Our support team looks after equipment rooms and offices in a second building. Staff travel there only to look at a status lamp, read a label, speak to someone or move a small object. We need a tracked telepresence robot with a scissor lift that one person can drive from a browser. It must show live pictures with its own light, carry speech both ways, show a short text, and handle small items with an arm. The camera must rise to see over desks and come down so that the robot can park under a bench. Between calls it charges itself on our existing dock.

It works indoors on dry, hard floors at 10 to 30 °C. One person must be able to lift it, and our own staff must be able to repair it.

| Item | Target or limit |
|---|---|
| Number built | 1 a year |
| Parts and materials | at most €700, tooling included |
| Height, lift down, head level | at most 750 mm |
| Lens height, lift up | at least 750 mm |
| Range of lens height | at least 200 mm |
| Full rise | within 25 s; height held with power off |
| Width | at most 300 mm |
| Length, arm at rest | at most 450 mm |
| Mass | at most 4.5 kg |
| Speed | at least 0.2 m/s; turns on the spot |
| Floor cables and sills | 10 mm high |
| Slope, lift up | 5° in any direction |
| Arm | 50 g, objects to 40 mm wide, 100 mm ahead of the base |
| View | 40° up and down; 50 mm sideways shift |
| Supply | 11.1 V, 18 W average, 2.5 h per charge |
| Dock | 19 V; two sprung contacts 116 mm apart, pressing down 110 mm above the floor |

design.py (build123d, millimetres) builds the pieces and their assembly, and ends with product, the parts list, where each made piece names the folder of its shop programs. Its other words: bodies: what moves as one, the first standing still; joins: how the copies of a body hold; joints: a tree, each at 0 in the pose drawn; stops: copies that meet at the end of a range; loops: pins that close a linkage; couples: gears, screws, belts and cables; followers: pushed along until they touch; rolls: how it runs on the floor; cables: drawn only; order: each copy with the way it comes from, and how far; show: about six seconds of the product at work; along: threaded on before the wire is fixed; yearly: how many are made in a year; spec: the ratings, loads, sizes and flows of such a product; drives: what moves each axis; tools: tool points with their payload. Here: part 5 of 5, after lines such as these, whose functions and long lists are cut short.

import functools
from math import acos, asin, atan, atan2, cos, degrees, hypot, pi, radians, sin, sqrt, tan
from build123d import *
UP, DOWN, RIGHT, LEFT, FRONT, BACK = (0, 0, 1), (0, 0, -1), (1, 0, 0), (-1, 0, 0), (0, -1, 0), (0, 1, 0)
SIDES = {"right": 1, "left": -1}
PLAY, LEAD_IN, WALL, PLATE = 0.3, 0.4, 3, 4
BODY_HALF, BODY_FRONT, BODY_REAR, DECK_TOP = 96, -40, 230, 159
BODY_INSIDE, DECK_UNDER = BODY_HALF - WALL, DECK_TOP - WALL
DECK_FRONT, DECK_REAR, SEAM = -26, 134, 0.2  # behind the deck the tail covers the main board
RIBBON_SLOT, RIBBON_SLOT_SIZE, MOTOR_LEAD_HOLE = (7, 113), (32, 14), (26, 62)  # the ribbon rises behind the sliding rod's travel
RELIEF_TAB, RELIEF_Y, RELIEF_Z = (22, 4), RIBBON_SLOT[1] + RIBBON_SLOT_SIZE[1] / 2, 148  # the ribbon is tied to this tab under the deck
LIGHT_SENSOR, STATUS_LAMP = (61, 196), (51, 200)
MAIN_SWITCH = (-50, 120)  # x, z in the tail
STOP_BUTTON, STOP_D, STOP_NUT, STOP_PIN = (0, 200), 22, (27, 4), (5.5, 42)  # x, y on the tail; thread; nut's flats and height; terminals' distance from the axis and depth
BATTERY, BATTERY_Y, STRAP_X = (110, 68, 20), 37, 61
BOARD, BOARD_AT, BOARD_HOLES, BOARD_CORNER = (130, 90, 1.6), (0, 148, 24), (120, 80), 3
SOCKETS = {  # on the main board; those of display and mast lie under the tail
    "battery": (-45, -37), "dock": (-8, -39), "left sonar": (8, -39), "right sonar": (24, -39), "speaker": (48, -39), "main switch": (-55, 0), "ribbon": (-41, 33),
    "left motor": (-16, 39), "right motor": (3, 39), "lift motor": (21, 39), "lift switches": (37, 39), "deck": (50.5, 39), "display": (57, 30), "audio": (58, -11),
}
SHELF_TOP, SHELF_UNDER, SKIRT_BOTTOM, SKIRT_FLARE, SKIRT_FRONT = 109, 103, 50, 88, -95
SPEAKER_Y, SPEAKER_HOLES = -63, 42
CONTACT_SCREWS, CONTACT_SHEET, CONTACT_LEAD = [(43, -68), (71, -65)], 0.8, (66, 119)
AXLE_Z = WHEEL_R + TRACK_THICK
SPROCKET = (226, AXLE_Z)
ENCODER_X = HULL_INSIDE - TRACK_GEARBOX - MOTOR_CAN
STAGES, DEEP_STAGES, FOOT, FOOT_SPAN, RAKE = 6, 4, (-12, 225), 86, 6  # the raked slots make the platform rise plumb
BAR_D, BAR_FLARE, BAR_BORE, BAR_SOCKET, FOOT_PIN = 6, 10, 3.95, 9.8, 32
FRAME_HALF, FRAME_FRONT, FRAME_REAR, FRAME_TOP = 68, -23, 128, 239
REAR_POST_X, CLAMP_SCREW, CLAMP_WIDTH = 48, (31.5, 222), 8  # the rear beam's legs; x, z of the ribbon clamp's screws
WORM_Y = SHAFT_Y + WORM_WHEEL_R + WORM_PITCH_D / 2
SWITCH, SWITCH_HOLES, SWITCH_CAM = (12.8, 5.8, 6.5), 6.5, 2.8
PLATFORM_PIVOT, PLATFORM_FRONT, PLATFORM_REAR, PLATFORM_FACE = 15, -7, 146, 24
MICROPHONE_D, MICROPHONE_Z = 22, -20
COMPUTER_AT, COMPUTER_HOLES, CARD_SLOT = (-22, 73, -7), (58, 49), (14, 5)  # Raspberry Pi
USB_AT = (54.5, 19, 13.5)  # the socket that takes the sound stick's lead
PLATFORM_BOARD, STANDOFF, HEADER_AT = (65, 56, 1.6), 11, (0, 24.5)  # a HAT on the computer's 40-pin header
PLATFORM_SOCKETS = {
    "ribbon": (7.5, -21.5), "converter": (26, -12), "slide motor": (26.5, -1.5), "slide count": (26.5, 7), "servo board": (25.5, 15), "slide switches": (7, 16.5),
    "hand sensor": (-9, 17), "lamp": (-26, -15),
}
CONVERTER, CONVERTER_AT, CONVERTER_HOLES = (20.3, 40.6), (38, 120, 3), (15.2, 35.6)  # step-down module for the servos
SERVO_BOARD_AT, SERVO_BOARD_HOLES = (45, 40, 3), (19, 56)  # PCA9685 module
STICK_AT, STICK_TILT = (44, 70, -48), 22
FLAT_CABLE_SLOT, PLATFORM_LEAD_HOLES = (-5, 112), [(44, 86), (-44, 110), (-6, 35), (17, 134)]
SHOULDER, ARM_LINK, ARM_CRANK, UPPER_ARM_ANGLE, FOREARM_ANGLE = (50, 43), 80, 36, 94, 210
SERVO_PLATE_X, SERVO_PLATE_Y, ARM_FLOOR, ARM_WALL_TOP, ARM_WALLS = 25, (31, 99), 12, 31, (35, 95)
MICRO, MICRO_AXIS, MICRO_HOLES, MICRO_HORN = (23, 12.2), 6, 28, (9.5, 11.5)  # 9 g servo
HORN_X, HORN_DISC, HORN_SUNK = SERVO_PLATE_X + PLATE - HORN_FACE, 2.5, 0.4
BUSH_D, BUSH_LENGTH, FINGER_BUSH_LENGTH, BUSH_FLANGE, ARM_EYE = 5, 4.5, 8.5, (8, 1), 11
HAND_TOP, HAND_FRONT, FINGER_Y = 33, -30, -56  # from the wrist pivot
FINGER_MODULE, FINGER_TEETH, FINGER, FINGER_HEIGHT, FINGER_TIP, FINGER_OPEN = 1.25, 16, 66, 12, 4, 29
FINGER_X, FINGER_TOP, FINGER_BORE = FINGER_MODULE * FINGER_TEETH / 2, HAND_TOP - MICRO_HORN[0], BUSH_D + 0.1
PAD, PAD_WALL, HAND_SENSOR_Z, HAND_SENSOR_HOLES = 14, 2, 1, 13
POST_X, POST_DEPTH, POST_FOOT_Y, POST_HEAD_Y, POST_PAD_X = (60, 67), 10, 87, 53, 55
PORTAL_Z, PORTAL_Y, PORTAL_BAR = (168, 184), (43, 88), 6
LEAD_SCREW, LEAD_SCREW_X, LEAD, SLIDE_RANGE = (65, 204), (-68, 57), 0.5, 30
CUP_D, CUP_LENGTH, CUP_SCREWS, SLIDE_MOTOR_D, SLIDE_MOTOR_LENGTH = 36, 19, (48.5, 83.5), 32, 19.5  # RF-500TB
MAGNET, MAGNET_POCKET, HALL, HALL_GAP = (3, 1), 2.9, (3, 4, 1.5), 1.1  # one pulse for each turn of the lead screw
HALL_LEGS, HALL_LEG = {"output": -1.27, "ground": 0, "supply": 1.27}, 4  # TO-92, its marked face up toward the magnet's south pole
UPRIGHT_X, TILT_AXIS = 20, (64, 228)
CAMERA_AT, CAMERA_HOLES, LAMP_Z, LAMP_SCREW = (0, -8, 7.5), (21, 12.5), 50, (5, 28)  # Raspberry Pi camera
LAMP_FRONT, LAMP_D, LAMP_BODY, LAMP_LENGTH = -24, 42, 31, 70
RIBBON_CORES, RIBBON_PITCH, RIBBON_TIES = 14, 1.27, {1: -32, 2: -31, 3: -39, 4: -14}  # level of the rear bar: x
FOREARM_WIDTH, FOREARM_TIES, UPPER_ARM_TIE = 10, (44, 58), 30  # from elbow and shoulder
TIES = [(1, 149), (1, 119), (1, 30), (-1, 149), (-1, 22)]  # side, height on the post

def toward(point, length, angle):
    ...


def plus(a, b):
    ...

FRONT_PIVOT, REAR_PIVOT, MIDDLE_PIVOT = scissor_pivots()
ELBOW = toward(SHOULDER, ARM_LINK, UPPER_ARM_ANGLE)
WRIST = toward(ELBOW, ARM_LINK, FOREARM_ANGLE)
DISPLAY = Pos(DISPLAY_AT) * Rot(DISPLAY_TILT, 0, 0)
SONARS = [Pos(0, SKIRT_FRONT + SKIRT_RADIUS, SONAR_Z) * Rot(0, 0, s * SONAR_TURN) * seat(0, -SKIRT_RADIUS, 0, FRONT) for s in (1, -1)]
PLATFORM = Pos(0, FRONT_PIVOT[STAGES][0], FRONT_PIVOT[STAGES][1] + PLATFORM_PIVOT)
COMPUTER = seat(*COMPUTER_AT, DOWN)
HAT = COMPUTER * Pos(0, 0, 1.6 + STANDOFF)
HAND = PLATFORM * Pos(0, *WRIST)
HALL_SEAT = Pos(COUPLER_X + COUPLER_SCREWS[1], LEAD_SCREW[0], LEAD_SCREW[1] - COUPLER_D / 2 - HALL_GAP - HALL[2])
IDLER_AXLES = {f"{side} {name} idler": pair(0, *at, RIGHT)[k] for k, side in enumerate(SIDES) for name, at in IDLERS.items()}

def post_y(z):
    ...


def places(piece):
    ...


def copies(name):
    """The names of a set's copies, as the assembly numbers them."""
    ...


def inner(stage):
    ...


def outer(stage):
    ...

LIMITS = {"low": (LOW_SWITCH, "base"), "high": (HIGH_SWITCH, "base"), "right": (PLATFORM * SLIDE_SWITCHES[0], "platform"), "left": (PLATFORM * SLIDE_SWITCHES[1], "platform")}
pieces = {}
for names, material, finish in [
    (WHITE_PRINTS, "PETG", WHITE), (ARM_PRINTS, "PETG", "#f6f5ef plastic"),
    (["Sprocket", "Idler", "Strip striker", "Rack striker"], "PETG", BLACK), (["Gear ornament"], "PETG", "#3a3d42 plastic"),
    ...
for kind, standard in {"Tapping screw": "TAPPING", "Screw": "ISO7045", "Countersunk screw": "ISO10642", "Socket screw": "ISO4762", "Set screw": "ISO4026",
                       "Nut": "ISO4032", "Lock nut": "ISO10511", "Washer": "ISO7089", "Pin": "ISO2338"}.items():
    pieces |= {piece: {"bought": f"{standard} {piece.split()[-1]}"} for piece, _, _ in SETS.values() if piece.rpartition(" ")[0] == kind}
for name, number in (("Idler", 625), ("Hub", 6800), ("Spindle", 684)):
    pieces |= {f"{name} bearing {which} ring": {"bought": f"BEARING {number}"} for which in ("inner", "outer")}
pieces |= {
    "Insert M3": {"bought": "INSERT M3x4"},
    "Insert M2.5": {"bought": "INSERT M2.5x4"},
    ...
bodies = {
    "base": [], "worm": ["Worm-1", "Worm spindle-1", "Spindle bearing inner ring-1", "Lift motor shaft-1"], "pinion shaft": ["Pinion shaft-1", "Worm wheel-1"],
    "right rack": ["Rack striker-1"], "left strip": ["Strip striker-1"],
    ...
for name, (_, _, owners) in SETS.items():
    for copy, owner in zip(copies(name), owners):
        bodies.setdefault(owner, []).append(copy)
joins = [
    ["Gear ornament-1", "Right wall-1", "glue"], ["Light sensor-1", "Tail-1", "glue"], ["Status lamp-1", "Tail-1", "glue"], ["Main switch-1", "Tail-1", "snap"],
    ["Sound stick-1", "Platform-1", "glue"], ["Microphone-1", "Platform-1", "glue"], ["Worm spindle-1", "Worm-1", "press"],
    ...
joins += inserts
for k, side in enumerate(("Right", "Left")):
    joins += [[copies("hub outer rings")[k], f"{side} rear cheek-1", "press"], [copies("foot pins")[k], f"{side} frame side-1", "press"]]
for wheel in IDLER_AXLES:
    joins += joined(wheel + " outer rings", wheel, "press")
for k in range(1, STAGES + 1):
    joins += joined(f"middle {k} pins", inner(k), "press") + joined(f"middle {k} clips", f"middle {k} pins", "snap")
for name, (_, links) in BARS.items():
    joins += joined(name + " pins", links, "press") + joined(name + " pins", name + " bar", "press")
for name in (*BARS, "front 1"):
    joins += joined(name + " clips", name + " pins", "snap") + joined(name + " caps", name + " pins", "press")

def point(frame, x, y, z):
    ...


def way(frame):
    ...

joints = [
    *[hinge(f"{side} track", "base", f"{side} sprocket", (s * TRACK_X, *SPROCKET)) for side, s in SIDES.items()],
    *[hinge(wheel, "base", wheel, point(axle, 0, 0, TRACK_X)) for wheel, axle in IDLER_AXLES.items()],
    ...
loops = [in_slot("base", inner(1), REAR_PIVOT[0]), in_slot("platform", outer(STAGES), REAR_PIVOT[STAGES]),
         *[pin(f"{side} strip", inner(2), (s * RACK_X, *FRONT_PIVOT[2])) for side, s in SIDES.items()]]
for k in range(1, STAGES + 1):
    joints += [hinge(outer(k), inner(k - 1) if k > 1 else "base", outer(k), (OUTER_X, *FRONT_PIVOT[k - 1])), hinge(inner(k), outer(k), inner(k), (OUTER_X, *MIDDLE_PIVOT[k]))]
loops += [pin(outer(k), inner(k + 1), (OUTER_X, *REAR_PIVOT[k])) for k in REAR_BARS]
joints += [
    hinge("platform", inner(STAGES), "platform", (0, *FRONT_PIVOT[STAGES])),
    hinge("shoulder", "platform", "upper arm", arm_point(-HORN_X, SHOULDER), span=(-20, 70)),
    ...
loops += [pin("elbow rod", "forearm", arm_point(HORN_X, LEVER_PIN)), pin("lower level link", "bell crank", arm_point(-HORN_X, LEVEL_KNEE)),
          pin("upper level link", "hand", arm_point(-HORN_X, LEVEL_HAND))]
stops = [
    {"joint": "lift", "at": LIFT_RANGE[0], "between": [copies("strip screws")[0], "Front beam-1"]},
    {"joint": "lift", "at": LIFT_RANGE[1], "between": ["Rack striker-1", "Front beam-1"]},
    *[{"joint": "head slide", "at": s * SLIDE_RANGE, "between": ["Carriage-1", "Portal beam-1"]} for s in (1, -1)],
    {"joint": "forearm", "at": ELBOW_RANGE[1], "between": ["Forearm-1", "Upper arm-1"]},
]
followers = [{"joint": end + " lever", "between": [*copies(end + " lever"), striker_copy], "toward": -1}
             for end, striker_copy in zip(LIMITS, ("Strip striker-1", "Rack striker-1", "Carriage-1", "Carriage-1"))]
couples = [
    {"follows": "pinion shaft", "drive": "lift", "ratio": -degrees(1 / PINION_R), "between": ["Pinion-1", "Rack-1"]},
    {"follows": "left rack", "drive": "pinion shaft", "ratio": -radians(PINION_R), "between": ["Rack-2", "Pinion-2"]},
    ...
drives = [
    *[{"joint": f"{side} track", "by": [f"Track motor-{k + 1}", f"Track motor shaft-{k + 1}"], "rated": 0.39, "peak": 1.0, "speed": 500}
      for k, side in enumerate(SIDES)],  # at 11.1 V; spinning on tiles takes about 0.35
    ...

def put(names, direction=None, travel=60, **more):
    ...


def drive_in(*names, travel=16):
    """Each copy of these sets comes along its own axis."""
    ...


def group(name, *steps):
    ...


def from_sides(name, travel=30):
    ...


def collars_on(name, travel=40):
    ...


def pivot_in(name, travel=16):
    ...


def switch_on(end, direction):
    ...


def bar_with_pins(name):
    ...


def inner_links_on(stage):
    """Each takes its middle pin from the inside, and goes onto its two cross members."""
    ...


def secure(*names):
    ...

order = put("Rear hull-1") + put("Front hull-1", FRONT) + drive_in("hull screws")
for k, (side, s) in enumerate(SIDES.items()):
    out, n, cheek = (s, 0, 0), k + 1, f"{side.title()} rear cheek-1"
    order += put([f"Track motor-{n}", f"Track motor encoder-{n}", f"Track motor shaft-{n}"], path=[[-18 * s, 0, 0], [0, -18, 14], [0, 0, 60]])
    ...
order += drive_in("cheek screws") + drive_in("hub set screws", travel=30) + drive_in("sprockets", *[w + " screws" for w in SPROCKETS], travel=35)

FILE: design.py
for wheel, axle in IDLER_AXLES.items():
    inboard, outboard = zip(copies(wheel + " outer rings"), copies(wheel + " inner rings"))
    order += group(wheel + " wheel", put(wheel), put(inboard, [-v for v in way(axle)], 15), drive_in(wheel + " shim"), put(outboard, way(axle), 15))
    order += group(wheel + " axle", put(f"@{wheel} wheel"), drive_in(wheel + " bolt", travel=55), *[put(f"{wheel} {what}", [-v for v in way(axle)], 45) for what in ("spacer", "boss")])
    order += put(wheel + " washer", UP, 20) + put(wheel + " nut", UP, 20) + put(f"@{wheel} axle", way(axle), 30)
order += put("Battery-1", UP) + put("Battery strap-1", UP) + drive_in("strap screws") + put("Main board-1", UP) + drive_in("board screws")
order += put("Right wall-1", UP) + put("Left wall-1", UP) + drive_in("wall screws", "deck inserts")
order += put("Gear ornament-1", RIGHT, 10)
order += group("skirt", put("Nose skirt-1"), *[put([f"Sonar board-{k + 1}", *copies("sonar barrels")[2 * k: 2 * k + 2], *copies("sonar meshes")[2 * k: 2 * k + 2]],
                                                 [-v for v in way(sonar)], 40) for k, sonar in enumerate(SONARS)])
order += group("nose", put("Nose shelf-1"), drive_in("contact inserts"), put("Speaker-1", DOWN, 20), drive_in("speaker screws"), put("@skirt", DOWN, 30), drive_in("skirt screws"),
               put("contact plates", UP), put("terminals", UP), drive_in("contact screws"))
order += put("@nose", FRONT) + drive_in("nose screws")
order += put("Track-1", in_place="wound") + put("Track-2", in_place="wound")  # closed belts, slipped over the wheels with the front axles slid back
order += group("deck", put("Deck-1"), drive_in("tab inserts"), put("deck tie", in_place="tied")) + put("@deck", UP, 30) + put("grips", UP, 30) + drive_in("deck screws")
order += group("display", put("Display bezel-1"), put(["Display board-1", "Display frame-1", "Display glass-1", "Display backlight-1"], [-v for v in way(DISPLAY)], 20),
               drive_in("display screws", "display nuts"))
order += put("@display", UP, 30) + drive_in("bezel screws")

order += group("lift motor", put("Motor holder-1"), put(["Lift motor-1", "Lift motor encoder-1", "Lift motor shaft-1"], UP, 40), drive_in("lift motor screws"))
order += group("worm and spindle", put("Worm-1"), put("Worm spindle-1", DOWN, 15))
order += group("front beam", put("Front beam-1"), put("racks", UP), put("Rack striker-1", RIGHT, 10), drive_in("high striker screw"))
for side, end, s in (("Right", "high", 1), ("Left", "low", -1)):
    order += group(f"{side.lower()} frame side", put(f"{side} frame side-1"), switch_on(end, (-s, 0, 0)), drive_in(end + " switch nuts", travel=6))
order += group("lift frame", put("Gear housing-1"), put(["Spindle bearing outer ring-1", "Spindle bearing inner ring-1"], DOWN, 10), put("@worm and spindle", UP, 90),
               put("@lift motor", UP, 20), drive_in("holder screws", "worm set screw"), put("Worm wheel-1", path=[[0, -3, 0], [0, 0, 12], [0, -45, 0]]), put("Pinion shaft-1", RIGHT, 100),
               drive_in("wheel pin"), collars_on("shaft collars", 60),
               drive_in("pinions", travel=35), drive_in("pinion pins"), put("@front beam", FRONT, 30), drive_in("housing front screws"),
               put("@right frame side", RIGHT, 30), put("@left frame side", LEFT, 30), put("Rear beam-1", BACK, 20), drive_in("beam screws"))

order += put("@lift frame", UP, 30) + drive_in("frame screws", "housing foot screws")

order += group("pushed links", put("pushed rod"), collars_on("strip inner collars", 50), from_sides("strips", 50), collars_on("strip outer collars"), collars_on("pushed inner collars"),
               bar_with_pins("rear 1"), inner_links_on(2), put("Strip striker-1", LEFT, 10), drive_in("low striker screw"))
order += put("@pushed links", UP, 40) + drive_in("strip screws", "strip nuts", travel=11)
order += put("sliding inner collars", UP, 30) + put("sliding rod", RIGHT, 170) + drive_in("sliding inner collars screws") + inner_links_on(1) + collars_on("sliding outer collars")
order += put("foot inner collars", FRONT, 30) + drive_in("foot pins", travel=35) + drive_in("foot inner collars screws") + from_sides("front 1 pins") + secure("front 1 inner")
order += from_sides(outer(1)) + collars_on("foot outer collars") + secure("middle 1", "rear 1")
for k in range(2, STAGES - 1):
    order += group(f"frame {k + 1}", bar_with_pins(f"front {k + 1}"), bar_with_pins(f"rear {k}"), inner_links_on(k + 1)) + put(f"@frame {k + 1}", UP, 30)
    order += from_sides(outer(k)) + secure(f"middle {k}", f"rear {k}") + (collars_on("pushed outer collars") if k == 3 else secure(f"front {k - 1}"))

order += group("hand", put("Wrist-1"), put(["Grip servo-1", "Grip servo horn-1"], UP, 20), drive_in("grip servo screws"), put("Hand sensor-1", FRONT), drive_in("hand sensor screws"),
               put("Driven finger-1", DOWN, 40), drive_in("grip horn screw"), put("Idle finger-1", DOWN, 40), pivot_in("finger", 30),
               *[put(pad, list(-Plane(at).y_dir), 16) for pad, at in zip(copies("pads"), places("Finger pad"))])
for k, (side, s, part) in enumerate((("right", 1, "Crank-1"), ("left", -1, "Upper arm-1"))):
    order += group(f"{side} servo", put(f"Servo plate-{k + 1}"), put([f"Arm servo-{k + 1}", f"Arm servo horn-{k + 1}"], (s, 0, 0), 25), drive_in(f"{side} servo screws"),
                   drive_in(f"{side} servo nuts", travel=7), put(part, (-s, 0, 0), 10), drive_in(f"{side} horn screws"),
                   *([put("Arm link-1", UP), pivot_in("crank pin")] if s > 0 else []))
order += group("arm base", put("Arm base-1"), put("Arm link-2", RIGHT, 10), pivot_in("level foot"), put(copies("arm nuts")[:2], FRONT, 8), put(copies("arm nuts")[2:], BACK, 8))
order += group("levelling", put("Bell crank-1"), put("Arm link-3", RIGHT, 10), pivot_in("level crest"))
order += group("camera head", put("Camera box-1"), put("Camera-1", FRONT, 15), drive_in("camera screws"))
order += group("carriage", put("Carriage-1"), drive_in("lead nut"), put("@camera head", path=[[-3.5, 0, 0], [0, 0, 40]]), put(["Tilt servo-1", "Tilt servo horn-1"], LEFT, 20),
               drive_in("tilt servo screws"), drive_in("tilt horn screw", travel=45), put(["Lamp-1", "Lamp reflector-1", "Lamp glass-1"], UP, 30), drive_in("lamp screw"))
order += group("slide motor", put("Motor cup-1"), put(["Slide motor-1", "Slide motor shaft-1"], RIGHT, 35), drive_in("slide motor screws"), put("Coupler-1", LEFT, 15),
               put(copies("coupler screws")[1], FRONT, 10), put("Magnet-1", BACK, 5))
order += group("platform", put("Platform-1"), put("board spacers", UP, 10), put(["Servo board-1", "Servo converter-1"], UP), drive_in("module screws", "computer inserts"),
               put("Arm pedestal-1", UP), drive_in("pedestal foot screws"), put("@arm base", UP), drive_in("pedestal top screws"),
               put("@left servo", LEFT), put("@levelling", LEFT), pivot_in("level knee"), put("@right servo", RIGHT), drive_in("arm bolts"), put("Forearm-1", FRONT),
               drive_in("bell crank bush"), pivot_in("elbow", 45), pivot_in("lever pin"), put("@hand", FRONT), pivot_in("wrist", 35), pivot_in("level hand", 35),
               put("Right post-1", RIGHT, 20), put("Left post-1", LEFT, 20), drive_in("post foot screws"),
               put("Portal beam-1", UP), drive_in("post head screws"), drive_in("post bolts", travel=32), drive_in("post nuts", travel=10),
               switch_on("right", UP), switch_on("left", UP), put("Hall sensor-1", UP, 5), put("@carriage", UP), put("guide rods", RIGHT, 135),
               put("Lead screw-1", RIGHT, 130), put("@slide motor", RIGHT, 30), drive_in("cup screws"), put(copies("coupler screws")[0], FRONT, 10),
               put("Computer-1", DOWN), drive_in("standoffs"), put("Platform board-1", DOWN, 20), drive_in("platform board screws"), put("USB plug-1", path=[[13, 0, 0], [0, 0, -30]]),
               put("Sound stick-1", FRONT, 10), put("Microphone-1", FRONT, 10), put(["ties", "forearm ties", "upper arm tie"], in_place="tied"),
               put("top front rod", RIGHT, 170), bar_with_pins(f"rear {STAGES - 1}"), inner_links_on(STAGES), collars_on("top front collars"), put("top rear rod", RIGHT, 180),
               drive_in("top spacers", travel=25))
order += put("@platform", UP, 80)
for k in (STAGES - 1, STAGES):
    order += from_sides(outer(k)) + secure(f"middle {k}", f"front {k - 1}") + (secure(f"rear {k}") if k < STAGES else collars_on("top rear collars"))
order += put("ribbon ties", in_place="tied") + put("Ribbon clamp-1", UP, 25) + drive_in("clamp screws", travel=10)
# The leads of display and mast are plugged into the main board through the open stern; the tail goes on last.
order += group("tail", put("Tail-1"), put("Main switch-1", BACK, 25), put("Stop button-1", UP, 50), put("Stop button nut-1", DOWN, 50), put("Light sensor-1", UP, 10),
               put("Status lamp-1", DOWN, 15))
order += put("@tail", BACK, 100) + drive_in("tail screws", "tail top screws")

# ---------------------------------------------------------------- wiring

ALOFT = ("platform", "upper arm", "forearm", "hand", "carriage", "head")  # their stations are sized as for the platform
BLACK_LEAD, RED_LEAD, BROWN_LEAD, ORANGE_LEAD, GREY_LEAD = "black rubber", "#b8402e plastic", "#6b4a2b plastic", "#c9803a plastic", "#c3c9d2 plastic"
RED_BLACK, SERVO_CORES = [RED_LEAD, BLACK_LEAD], [BROWN_LEAD, RED_LEAD, ORANGE_LEAD]
RAINBOW = [*SERVO_CORES, "#c4a552 plastic", "#6f7a4a plastic", "#5a6f96 plastic", "#7a5a6a plastic", "#8a8a86 plastic", "#cfc6b4 plastic", "#3a322c plastic"]
RIGHT_HOLE, LEFT_HOLE, FRONT_HOLE, REAR_HOLE = PLATFORM_LEAD_HOLES
SERVO_PINS, SERVO_PINS_Z = SERVO_BOARD_AT[0] - 12, SERVO_BOARD_AT[2] + 3.3
CAMERA_LEAD_Y, TERMINAL_Y, TERMINAL_Z = TILT_AXIS[0] - 6.7, CONTACT_SCREWS[1][1] + 13, SHELF_TOP + CONTACT_SHEET + 2


def via(body, x, y, z, direction=None, across=None):
    """A station of a cable; across: the way in which its cores lie side by side there."""
    return body, (PLATFORM * Pos(x, y, z)).position if body in ALOFT else Vector(x, y, z), direction, across


low, high = functools.partial(via, "base"), functools.partial(via, "platform")


def reverse(stations):
    return [(body, at, direction and [-v for v in direction], across) for body, at, direction, across in stations[::-1]]


def cores(stations, count=1, pitch=0):
    """The way of each core; a station without a direction takes the mean of its two legs."""
    ways, across = [[] for _ in range(count)], Vector(RIGHT)
    for k, (body, at, direction, sideways) in enumerate(stations):
        legs = [(b[1] - a[1]).normalized() for a, b in zip(stations[max(k - 1, 0):], stations[max(k, 1): k + 2])]
        tangent = (Vector(*direction) if direction else sum(legs[1:], legs[0])).normalized()
        across = Vector(sideways) if sideways else across
        across = (across - tangent * across.dot(tangent)).normalized() if count > 1 else across
        for n, core in enumerate(ways):
            core.append([body, *[[round(v, 3) for v in vector] for vector in (at + across * pitch * (n - (count - 1) / 2), tangent)]])
    return ways


def lead(d, finishes, *stations):
    finishes = [finishes] if isinstance(finishes, str) else finishes
    return [{"d": d, "finish": finish, "through": core} for finish, core in zip(finishes, cores(stations, len(finishes), d + 0.05))]


def plug(socket, shift=0, rise=14, back=0):
    """The last two stations of a lead that comes down into a socket of the main board."""
    x, y = plus(BOARD_AT, SOCKETS[socket])
    return [low(x + shift, y + back, BOARD_AT[2] + BOARD[2] + z, DOWN, RIGHT) for z in (rise, 0)]


def down_post(s, shift):
    """Under the ties on a post's outer face."""
    heights = [z for side, z in TIES if side == s]
    return [high(s * (POST_X[1] + 1), post_y(z) + shift, z, (0, POST_FOOT_Y - POST_HEAD_Y, -PORTAL_Z[0]), BACK) for z in (max(heights) + 3, min(heights) - 3)]


def to_platform_board(socket, shift=0, drop=15):
    """The last two stations of a lead that comes up into a socket of the platform board."""
    x, y = PLATFORM_SOCKETS[socket]
    return [high(*(HAT * Pos(x + shift, y, PLATFORM_BOARD[2] + z)).position, UP, RIGHT) for z in (drop, 0)]


def hall_lead(*stations):
    """Brown to the sensor's ground, which is its middle leg, red to its supply; orange crosses over both to its output."""
    wires = lead(0.8, SERVO_CORES, *stations)
    for wire, leg in zip(wires, ("ground", "supply", "output")):
        tip = HALL_SEAT * Pos(HALL_LEGS[leg], HALL[0] / 2 + HALL_LEG, HALL[2] / 2)
        over = [high(*(tip * Pos(2.5, 9, 1)).position)] if leg == "output" else []
        wire["through"] = cores([high(*tip.position, BACK), *over, stations[0]])[0][:-1] + wire["through"]
    return wires


def behind(frame, x, y, z):
    """Out of the back of a module."""
    return low(*(frame * Pos(x, y, z)).position, [-v for v in way(frame)])


def on_bar(level, shift=0, proud=0.8):
    y, z = REAR_PIVOT[level]
    return via(outer(level), RIBBON_TIES[level] + shift, y - BAR_D / 2 - proud, z, UP, RIGHT)


def at_relief(shift, proud):
    """Under the tie on the deck's tab, up through the slot, and under the clamp on the rear beam."""
    clamp = [(FRAME_REAR - PLATE, CLAMP_SCREW[1] + s * (CLAMP_WIDTH / 2 + 1)) for s in (-1, 1)]
    return [low(RIBBON_SLOT[0] + shift, y - proud, z, UP, RIGHT) for y, z in ((RELIEF_Y, RELIEF_Z - 6), (RELIEF_Y, DECK_TOP), *clamp)]


def along_arm(proud, x):
    """Under the ties on forearm and upper arm, with a loop for the elbow and a bow for the shoulder, and down through the arm's base."""
    upward, downward = (0, *toward((0, 0), -1, FOREARM_ANGLE)), (0, *toward((0, 0), -1, UPPER_ARM_ANGLE))
    on_forearm = [toward(toward(ELBOW, at, FOREARM_ANGLE), FOREARM_WIDTH / 2 + proud, FOREARM_ANGLE - 90) for at in (FOREARM_TIES[1] + 2, FOREARM_TIES[0] - 2)]
    on_upper_arm = toward(toward(SHOULDER, UPPER_ARM_TIE, UPPER_ARM_ANGLE), ARM_EYE / 2 + 1, UPPER_ARM_ANGLE + 90)
    return [*[via("forearm", HORN_X - PLATE / 2, *at, upward, RIGHT) for at in on_forearm], via("forearm", 6 + x / 2, 16, 121 + proud),
            via("upper arm", x, 26, 133, BACK, RIGHT), via("upper arm", x, 34.5, 118, None, RIGHT), via("upper arm", x, *on_upper_arm, downward, RIGHT),
            via("upper arm", x, 31, 53, None, RIGHT), high(x, ARM_WALLS[0] + 6, ARM_WALL_TOP + 1, DOWN, RIGHT), high(x, ARM_WALLS[0] + 7, ARM_FLOOR + 1, DOWN, RIGHT)]


def dock_lead(s, finish):
    hole = [low(s * CONTACT_LEAD[0], DECK_FRONT + y, CONTACT_LEAD[1], BACK) for y in (-10, 2)]
    return lead(1.4, finish, low(s * CONTACT_SCREWS[1][0], TERMINAL_Y, TERMINAL_Z, BACK), *hole, low(s * 69, 0, 113), low(s * 58, 24, 102), low(s * 6 - 10, 92, 68), *plug("dock", 1.25 * s))


def ribbon():
    """From the main board up the scissors, tied to the rear bars, to the platform board; an IDC plug at each end takes the cores to its two rows in turn."""
    trunk = [*reverse(plug("ribbon")), low(-20, 152, 88), *at_relief(1.5, 0.65), low(10, 104, 243), via(inner(2), -2, 76, 266), via(inner(2), -27, 70, 288), on_bar(1),
             via(inner(2), -15, 76, 356), on_bar(2), via(inner(3), -36, 90, 428), on_bar(3), via(inner(4), -25, 101, 488), on_bar(4), high(-7, 86, -54), *to_platform_board("ribbon")]
    strands = cores(trunk, RIBBON_CORES, RIBBON_PITCH)
    for k, strand in enumerate(strands):
        s = (-1) ** k
        for end, row in ((0, -s), (-1, s)):
            strand[end][1] = [round(v, 3) for v in plus(strand[end][1], (s * RIBBON_PITCH / 2, row * RIBBON_PITCH, 0))]
    return [{"d": 1.25, "finish": RAINBOW[k % 10], "through": strand} for k, strand in enumerate(strands[::-1])]


def from_terminal(end, k, direction):
    """Off one of a limit switch's three terminals."""
    frame, body = LIMITS[end]
    return body, (frame * Pos(5 * (k - 1), 0, -SWITCH[2] - 2.6)).position + Vector(direction) * 0.2, direction, None


# Rails:  11.1 V, 8.5 A at most: pack > 10 A fuse > main switch > stop button > main board. A 19 V dock on the plates feeds an LT3652 charger (12.55 V, 2 A), which has
#         a blocking diode of its own and reads the pack's thermistor.
#         11.1 V mast, 4.5 A at most: 5 A fuse > six plus and six minus cores of the ribbon (0.75 A each, 0.3 V lost) > platform board.
#         5 V hull, 3 A (LM2596, fed through diodes by the switched pack or the dock): controller, display, sonars, encoders, amplifier.
#         5.1 V, 3 A (TPS5430 on the platform board): computer, camera, sound stick, lamp; the computer's 3.3 V feeds hand sensor, Hall sensor and the servo board's logic.
#         5 V servos, 9 A (servo converter on the platform) by 0.75 mm2 leads to the servo board; all four servos stall at 5.9 A.
# Motors: each track on a DRV8871 (3.6 A, limited to 1.8), by a 6-core lead with its encoder; the lift on a third, limited to 0.58 A, by its red and black pair;
#         the head slide on a fourth on the platform board, by its pair down the right post; shoulder, elbow, gripper and tilt servos on the servo board.
# Inputs: encoders, sonars, light sensor, charger's state, pack and dock voltage to the controller on the main board; hand sensor and the slide's Hall sensor through the platform board
#         to the computer; camera by its flat cable; microphone to the sound stick, whose output runs down the thin black lead to the amplifier.
#         The computer speaks I2C to the servo board and, by the ribbon's other two cores and a level shifter, to the controller and the display.
# Stops:  the main switch and the latching stop button lie in one line, and each cuts every drive. Each limit switch lies in its motor's circuit: it opens it and brakes the motor through a diode,
#         and a second diode lets the motor back out; with the switches' plug pulled the motor cannot run. Hard stops stand behind the switches.
# Flat cables are drawn core by core and sheathed leads as one strand; plugs are left off, and each lead ends at its keyed socket
cables = [
    # in the body
    *lead(2, RED_BLACK, low(-47, BATTERY_Y + BATTERY[1] / 2, 32, BACK), low(-47, 86, 42), low(-47, 101, 51, BACK), *plug("battery", -2)),
    *lead(1, "white plastic", low(-41, BATTERY_Y + BATTERY[1] / 2, 32, BACK), low(-41, 86, 42), low(-41, 101, 51, BACK), *plug("battery", 4)),  # the pack's thermistor
    *dock_lead(1, ORANGE_LEAD), *dock_lead(-1, BLACK_LEAD),
    *lead(1.2, RED_BLACK, low(0, SPEAKER_Y + 13, SHELF_UNDER - 11, BACK), low(8, 20, 92), low(44, 94, 62), *plug("speaker")),
    *lead(2.6, BLACK_LEAD, behind(SONARS[0], 0, 7, -12), low(22, -20, 82), low(24, 90, 60), *plug("right sonar")),
    *lead(2.6, BLACK_LEAD, behind(SONARS[1], 0, 7, -12), low(-22, -20, 80), low(6, 90, 56), *plug("left sonar")),
    *lead(2.6, BLACK_LEAD, low(*(DISPLAY * Pos(-33, 0, -14)).position, LEFT), low(-46, -50, 134, DOWN), low(-32, -49, 121, (1, 0, -0.15)),
          *[low(-17, y, SHELF_TOP + 11, BACK) for y in (-33, -22)], low(5, 30, 108), low(52, 156, 66), *plug("display")),
    *lead(1, RED_BLACK, low(*LIGHT_SENSOR, DECK_UNDER, DOWN), low(58, 192, 100), *plug("deck", 1.3)),
    *lead(1, RED_BLACK, low(*STATUS_LAMP, DECK_UNDER - 5, DOWN), low(49, 194, 100), *plug("deck", -1.3)),
    *lead(2, RED_LEAD, low(STOP_BUTTON[0] + STOP_PIN[0], STOP_BUTTON[1], DECK_TOP - STOP_PIN[1], DOWN), low(-14, 180, 90), low(-46, 164, 76), *plug("main switch", back=2)),
    # lift motor and its encoder
    *lead(1.3, RED_BLACK, low(12, WORM_Y - 2, 299.7, RIGHT, BACK), low(19, WORM_Y - 1, 291), low(18, WORM_Y + 3, 250), low(21, 44, 205),
          low(MOTOR_LEAD_HOLE[0] + 3, MOTOR_LEAD_HOLE[1], DECK_TOP, DOWN, RIGHT), low(30, 100, 110), low(25, 168, 70), *plug("lift motor", 3.75)),
    *lead(2, BLACK_LEAD, low(12, WORM_Y + 3, 299.7, RIGHT), low(22.5, WORM_Y + 6, 288), low(20, WORM_Y + 9, 250), low(20, 50, 205),
          low(MOTOR_LEAD_HOLE[0] - 3, MOTOR_LEAD_HOLE[1], DECK_TOP, DOWN), low(24, 100, 110), low(19, 168, 70), *plug("lift motor", -2.5)),
    *ribbon(),
    # sound: up along the ribbon, with a spare loop; microphone; USB
    *lead(2, BLACK_LEAD, *reverse(plug("audio")), low(26, 128, 84), *at_relief(-9.5, 1.05), low(-1, 100, 241), via(inner(2), -14, 62, 270),
          on_bar(1, 0, 3), via(inner(2), -14, 72, 356), on_bar(2, -3, 3), via(inner(3), -48, 85, 428), on_bar(3, 0, 3), via(inner(4), -24, 97, 488), on_bar(4, 0, 3),
          high(-24, 90, -70), high(-46, 74, -76), high(-57, 64, -98), high(-32, 60, -111), high(6, 60, -96), high(15, 61, -70),
          high(30.1, STICK_AT[1], -53.6, (cos(radians(STICK_TILT)), 0, sin(radians(STICK_TILT))))),
    *lead(1, [BLACK_LEAD] * 2, high(0, PLATFORM_FRONT + WALL, MICROPHONE_Z, BACK), high(8, 22, -28), high(34, 50, -48), high(36, STICK_AT[1] - 4, -51, BACK)),
    *lead(2.6, BLACK_LEAD, high(*(COMPUTER * Pos(USB_AT) * Pos(8.5, 0, 11)).position, DOWN), high(48, 52, -45), high(54, STICK_AT[1] - 4, -44, BACK)),
    # the servos' supply, and I2C to the servo board
    *lead(1.8, RED_BLACK, *reverse(to_platform_board("converter", drop=13)), high(12, 106, -42, BACK), high(*REAR_HOLE, -3, UP, RIGHT), high(24, 138, 14, None, BACK),
          high(CONVERTER_AT[0], CONVERTER_AT[1] + 16, CONVERTER_AT[2] + 1.6, DOWN, BACK)),
    *lead(1.8, RED_BLACK, high(CONVERTER_AT[0], CONVERTER_AT[1] - 18, CONVERTER_AT[2] + 1.6, UP, RIGHT), high(42, 90, 21, FRONT), high(52.7, 54, 23, FRONT, RIGHT),
          high(52.7, SERVO_BOARD_AT[1], 12, DOWN, RIGHT)),
    *lead(1, RAINBOW[:4], high(SERVO_BOARD_AT[0], SERVO_BOARD_AT[1] + 31, SERVO_BOARD_AT[2] + 0.8, BACK), high(RIGHT_HOLE[0] - 1, RIGHT_HOLE[1] - 3, -4, DOWN), high(34, 82, -29),
          high(14, 64, -42), *to_platform_board("servo board")),
    # the camera's 15-core flat cable
    *lead(1, [GREY_LEAD] * 15, *[via("head", 0, CAMERA_LEAD_Y, TILT_AXIS[1] - z, DOWN) for z in (4.5, 10)], via("carriage", 0, 60, 200), via("carriage", 0, 66, 170, DOWN),
          high(-7, 104, 152), high(-10, 136, 104), *[high(*FLAT_CABLE_SLOT, z, DOWN) for z in (0, -11)], high(FLAT_CABLE_SLOT[0], 104, -18.2, FRONT),
          high(FLAT_CABLE_SLOT[0], COMPUTER_AT[1] + 25.5, COMPUTER_AT[2] - 7, UP)),
    # elbow, shoulder, gripper, hand sensor
    *lead(1, [BLACK_LEAD] * 3, high(54, 37, SHOULDER[1], FRONT), high(47, 22, 40), high(42, 14, 25), high(SERVO_PINS + 4, 21, SERVO_BOARD_AT[2] + 5, DOWN, RIGHT)),
    *lead(1, [BLACK_LEAD] * 3, high(-54, 37, SHOULDER[1], FRONT), high(-58, 24, 31), high(-48, 22, 12), high(-18, 27, 5, None, BACK), high(SERVO_PINS, 30, SERVO_PINS_Z, RIGHT)),
    *lead(1, SERVO_CORES, via("hand", -10, WRIST[0] + FINGER_Y - MICRO_AXIS, 130, FRONT), via("hand", -10, -92, 135.5, UP), via("hand", -9, -82, 141), via("hand", 0, -48, 136),
          via("hand", 10, -33, 120), via("hand", 12, -24, 101, None, RIGHT), *along_arm(1.65, 3), high(10, 42, 4, None, BACK), high(SERVO_PINS, 47, SERVO_PINS_Z, RIGHT, BACK)),
    *lead(1, SERVO_CORES, via("hand", 0, WRIST[0] + HAND_FRONT - 1, WRIST[1] - 2.5, (0, -0.3, -1)), via("hand", 4, -52, 70), via("hand", 13, -41, 76),
          via("hand", 12.5, -31, 90, None, RIGHT), *along_arm(0.55, -3), high(*FRONT_HOLE, -4, DOWN), high(-16, 36, -30), high(-28, 47, -44), *to_platform_board("hand sensor")),
    # tilt servo and lamp, down the left post
    *lead(1, SERVO_CORES, via("carriage", -41, TILT_AXIS[0] + 17, TILT_AXIS[1], BACK), via("carriage", -43, 99, 218), high(-53, 110, 186), high(-66, 92, 162, None, BACK),
          high(-69, 63, 157, None, UP), *down_post(-1, -3), high(-66, 70, 8), high(-50, 64, 4), high(0, 76, 4), high(20, 66, 5), high(SERVO_PINS, 59, SERVO_PINS_Z, RIGHT)),
    *lead(1, [BLACK_LEAD, BROWN_LEAD, BLACK_LEAD], via("head", 0, TILT_AXIS[0] + LAMP_FRONT + LAMP_LENGTH, TILT_AXIS[1] + LAMP_Z, BACK), via("head", 0, 130, 264),
          via("head", -6, 132, 228), high(-34, 134, 182), high(-66, 98, 166, None, UP), high(-70.5, 64, 161, None, UP), *down_post(-1, 0.2), high(-68, 102, 11), high(-54, 110, 12),
          high(LEFT_HOLE[0] + 2, LEFT_HOLE[1], -4, DOWN), high(-45, 106, -32), high(-47, 97, -43), *to_platform_board("lamp")),
    # the slide's Hall sensor, down the right post
    *hall_lead(high(63, 88, 192, (0, 1, -1)), high(66, 93, 168, None, UP), high(70, 68, 160, None, UP),
               *down_post(1, -0.6), high(69, 101, 12), high(55, 106, 12), high(RIGHT_HOLE[0] - 1, RIGHT_HOLE[1] + 4, -3, DOWN, RIGHT), high(34, 88, -32), high(16, 72, -44),
               *to_platform_board("slide count")),
]
for side, s in SIDES.items():  # track motors and main switch
    cables += lead(3, BLACK_LEAD, low(s * (ENCODER_X - 4.7), SPROCKET[0], AXLE_Z + 12, UP), low(s * 14 - 4, 206, 64, FRONT), *plug(side + " motor", rise=18))
    onward = [low(-26, 190, 98), low(STOP_BUTTON[0] - STOP_PIN[0], STOP_BUTTON[1], DECK_TOP - STOP_PIN[1], UP)] if s > 0 else [low(-56, 170, 96), *plug("main switch", back=-2)]
    cables += lead(2, RED_LEAD, low(MAIN_SWITCH[0] + 3.5 * s, BODY_REAR - 17.1, MAIN_SWITCH[1], FRONT), *onward)  # one goes by the stop button
    # the slide's motor, down the right post
    tab = (POST_X[1] + PLATE + SLIDE_MOTOR_LENGTH + 3, LEAD_SCREW[0], LEAD_SCREW[1] + 10 * s)
    shared = [*reverse(to_platform_board("slide motor")), high(18, 82, -42), high(38, 86, -28), high(RIGHT_HOLE[0] + 3, RIGHT_HOLE[1] - 2, 0, UP), high(52, 77, 14, None, UP),
              high(60, 70, 12, None, UP), high(70, 72, 15.5, None, BACK), *reverse(down_post(1, -3.4)), high(74, 57, 166), high(89, 63, 178)]
    ends = cores([high(tab[0] + 7.5 + s / 2, tab[1], tab[2] - 10 - 3 * s, UP), high(*tab, LEFT)])[0]
    cables.append({"d": 1.25, "finish": RED_LEAD if s > 0 else BROWN_LEAD, "through": cores(shared, 2, 1.3)[s < 0] + ends})
for k, finish in enumerate(SERVO_CORES):  # the four limit switches
    under, over = from_terminal("low", k, RIGHT), from_terminal("high", k, LEFT)
    cables += lead(0.8, finish, under, low(-57.8, under[1].Y + 4, under[1].Z + 0.9 * k, BACK), low(k - 60, 14 + k, 220), low(k - 60, 13, 190), low(k - 60, 0, DECK_TOP, DOWN),
                   low(k - 57, 10, 136), low(-10, 60, 128 - k), low(30 + 2 * k, 168, 76), *plug("lift switches", 2 * k - 5))
    cables += lead(0.8, finish, over, low(58, over[1].Y + 4, over[1].Z + 0.9 * k, BACK), low(58 + k, 11 + k, 183), low(58 + k, 0, DECK_TOP, DOWN), low(58 + k, 14, 128),
                   low(40 + 2 * k, 168, 70), *plug("lift switches", 2 * k + 1))
    for (side, s), hole in zip(SIDES.items(), (RIGHT_HOLE, LEFT_HOLE)):
        start, shift, pole = from_terminal(side, k, UP), 2.4 + 0.85 * k, s * (1.25 + 2.5 * k)
        cables += lead(0.8, finish, start, high(s * (58.6 - 0.9 * k), 66, 192 + 0.9 * k, BACK), high(s * (58.6 - 0.9 * k), 88, 188), high(s * (63 + k), 90, 168), high(s * 69, 70 + shift, 162),
                       *down_post(s, shift), high(s * 69, 102 + shift, 15 + k), high(s * 54, 108 + shift, 15), high(hole[0] + 3.5 * s, hole[1] + 2.5 - k, -3, DOWN),
                       high(hole[0] - 8 * s, hole[1] - 2 - k, -34 - k), high(pole - 15 + 8 * s, 68, -47), *to_platform_board("slide switches", pole))

product = {
    "name": "Tracked telepresence robot with scissor lift",
    "yearly": 1,
    "pieces": pieces, "bodies": bodies, "joins": joins, "joints": joints, "stops": stops, "loops": loops, "couples": couples, "followers": followers, "drives": drives,
    "tools": [{"on": "Wrist-1", "at": point(HAND, 0, FINGER_Y - FINGER + PAD / 2, FINGER_TOP - FINGER_HEIGHT / 2), "payload_kg": 0.05}],
    "rolls": {"along": [0, -1, 0], "wheels": [[f"{side} track", f"Sprocket-{k + 1}"] for k, side in enumerate(SIDES)]},
    "cables": cables, "order": order,
    "show": [
        {"move": {"roll": 200, "lift": -100, "head tilt": 30}, "seconds": 2},
        {"move": {"shoulder": 55, "elbow": -20, "head slide": 25}, "seconds": 1},
        {"move": {"gripper": 26}, "seconds": 0.5},
        {"move": {"shoulder": 0, "elbow": -45, "lift": 10, "head tilt": -15, "head slide": -20}, "seconds": 2},
        {"move": {"roll": 0, "elbow": 0, "gripper": 0, "lift": 0, "head tilt": 0, "head slide": 0}, "seconds": 1.5},
    ],
    "spec": {"grams": 4040, "volts": 11.1, "watts": 18, "run_hours": 2.5},
}
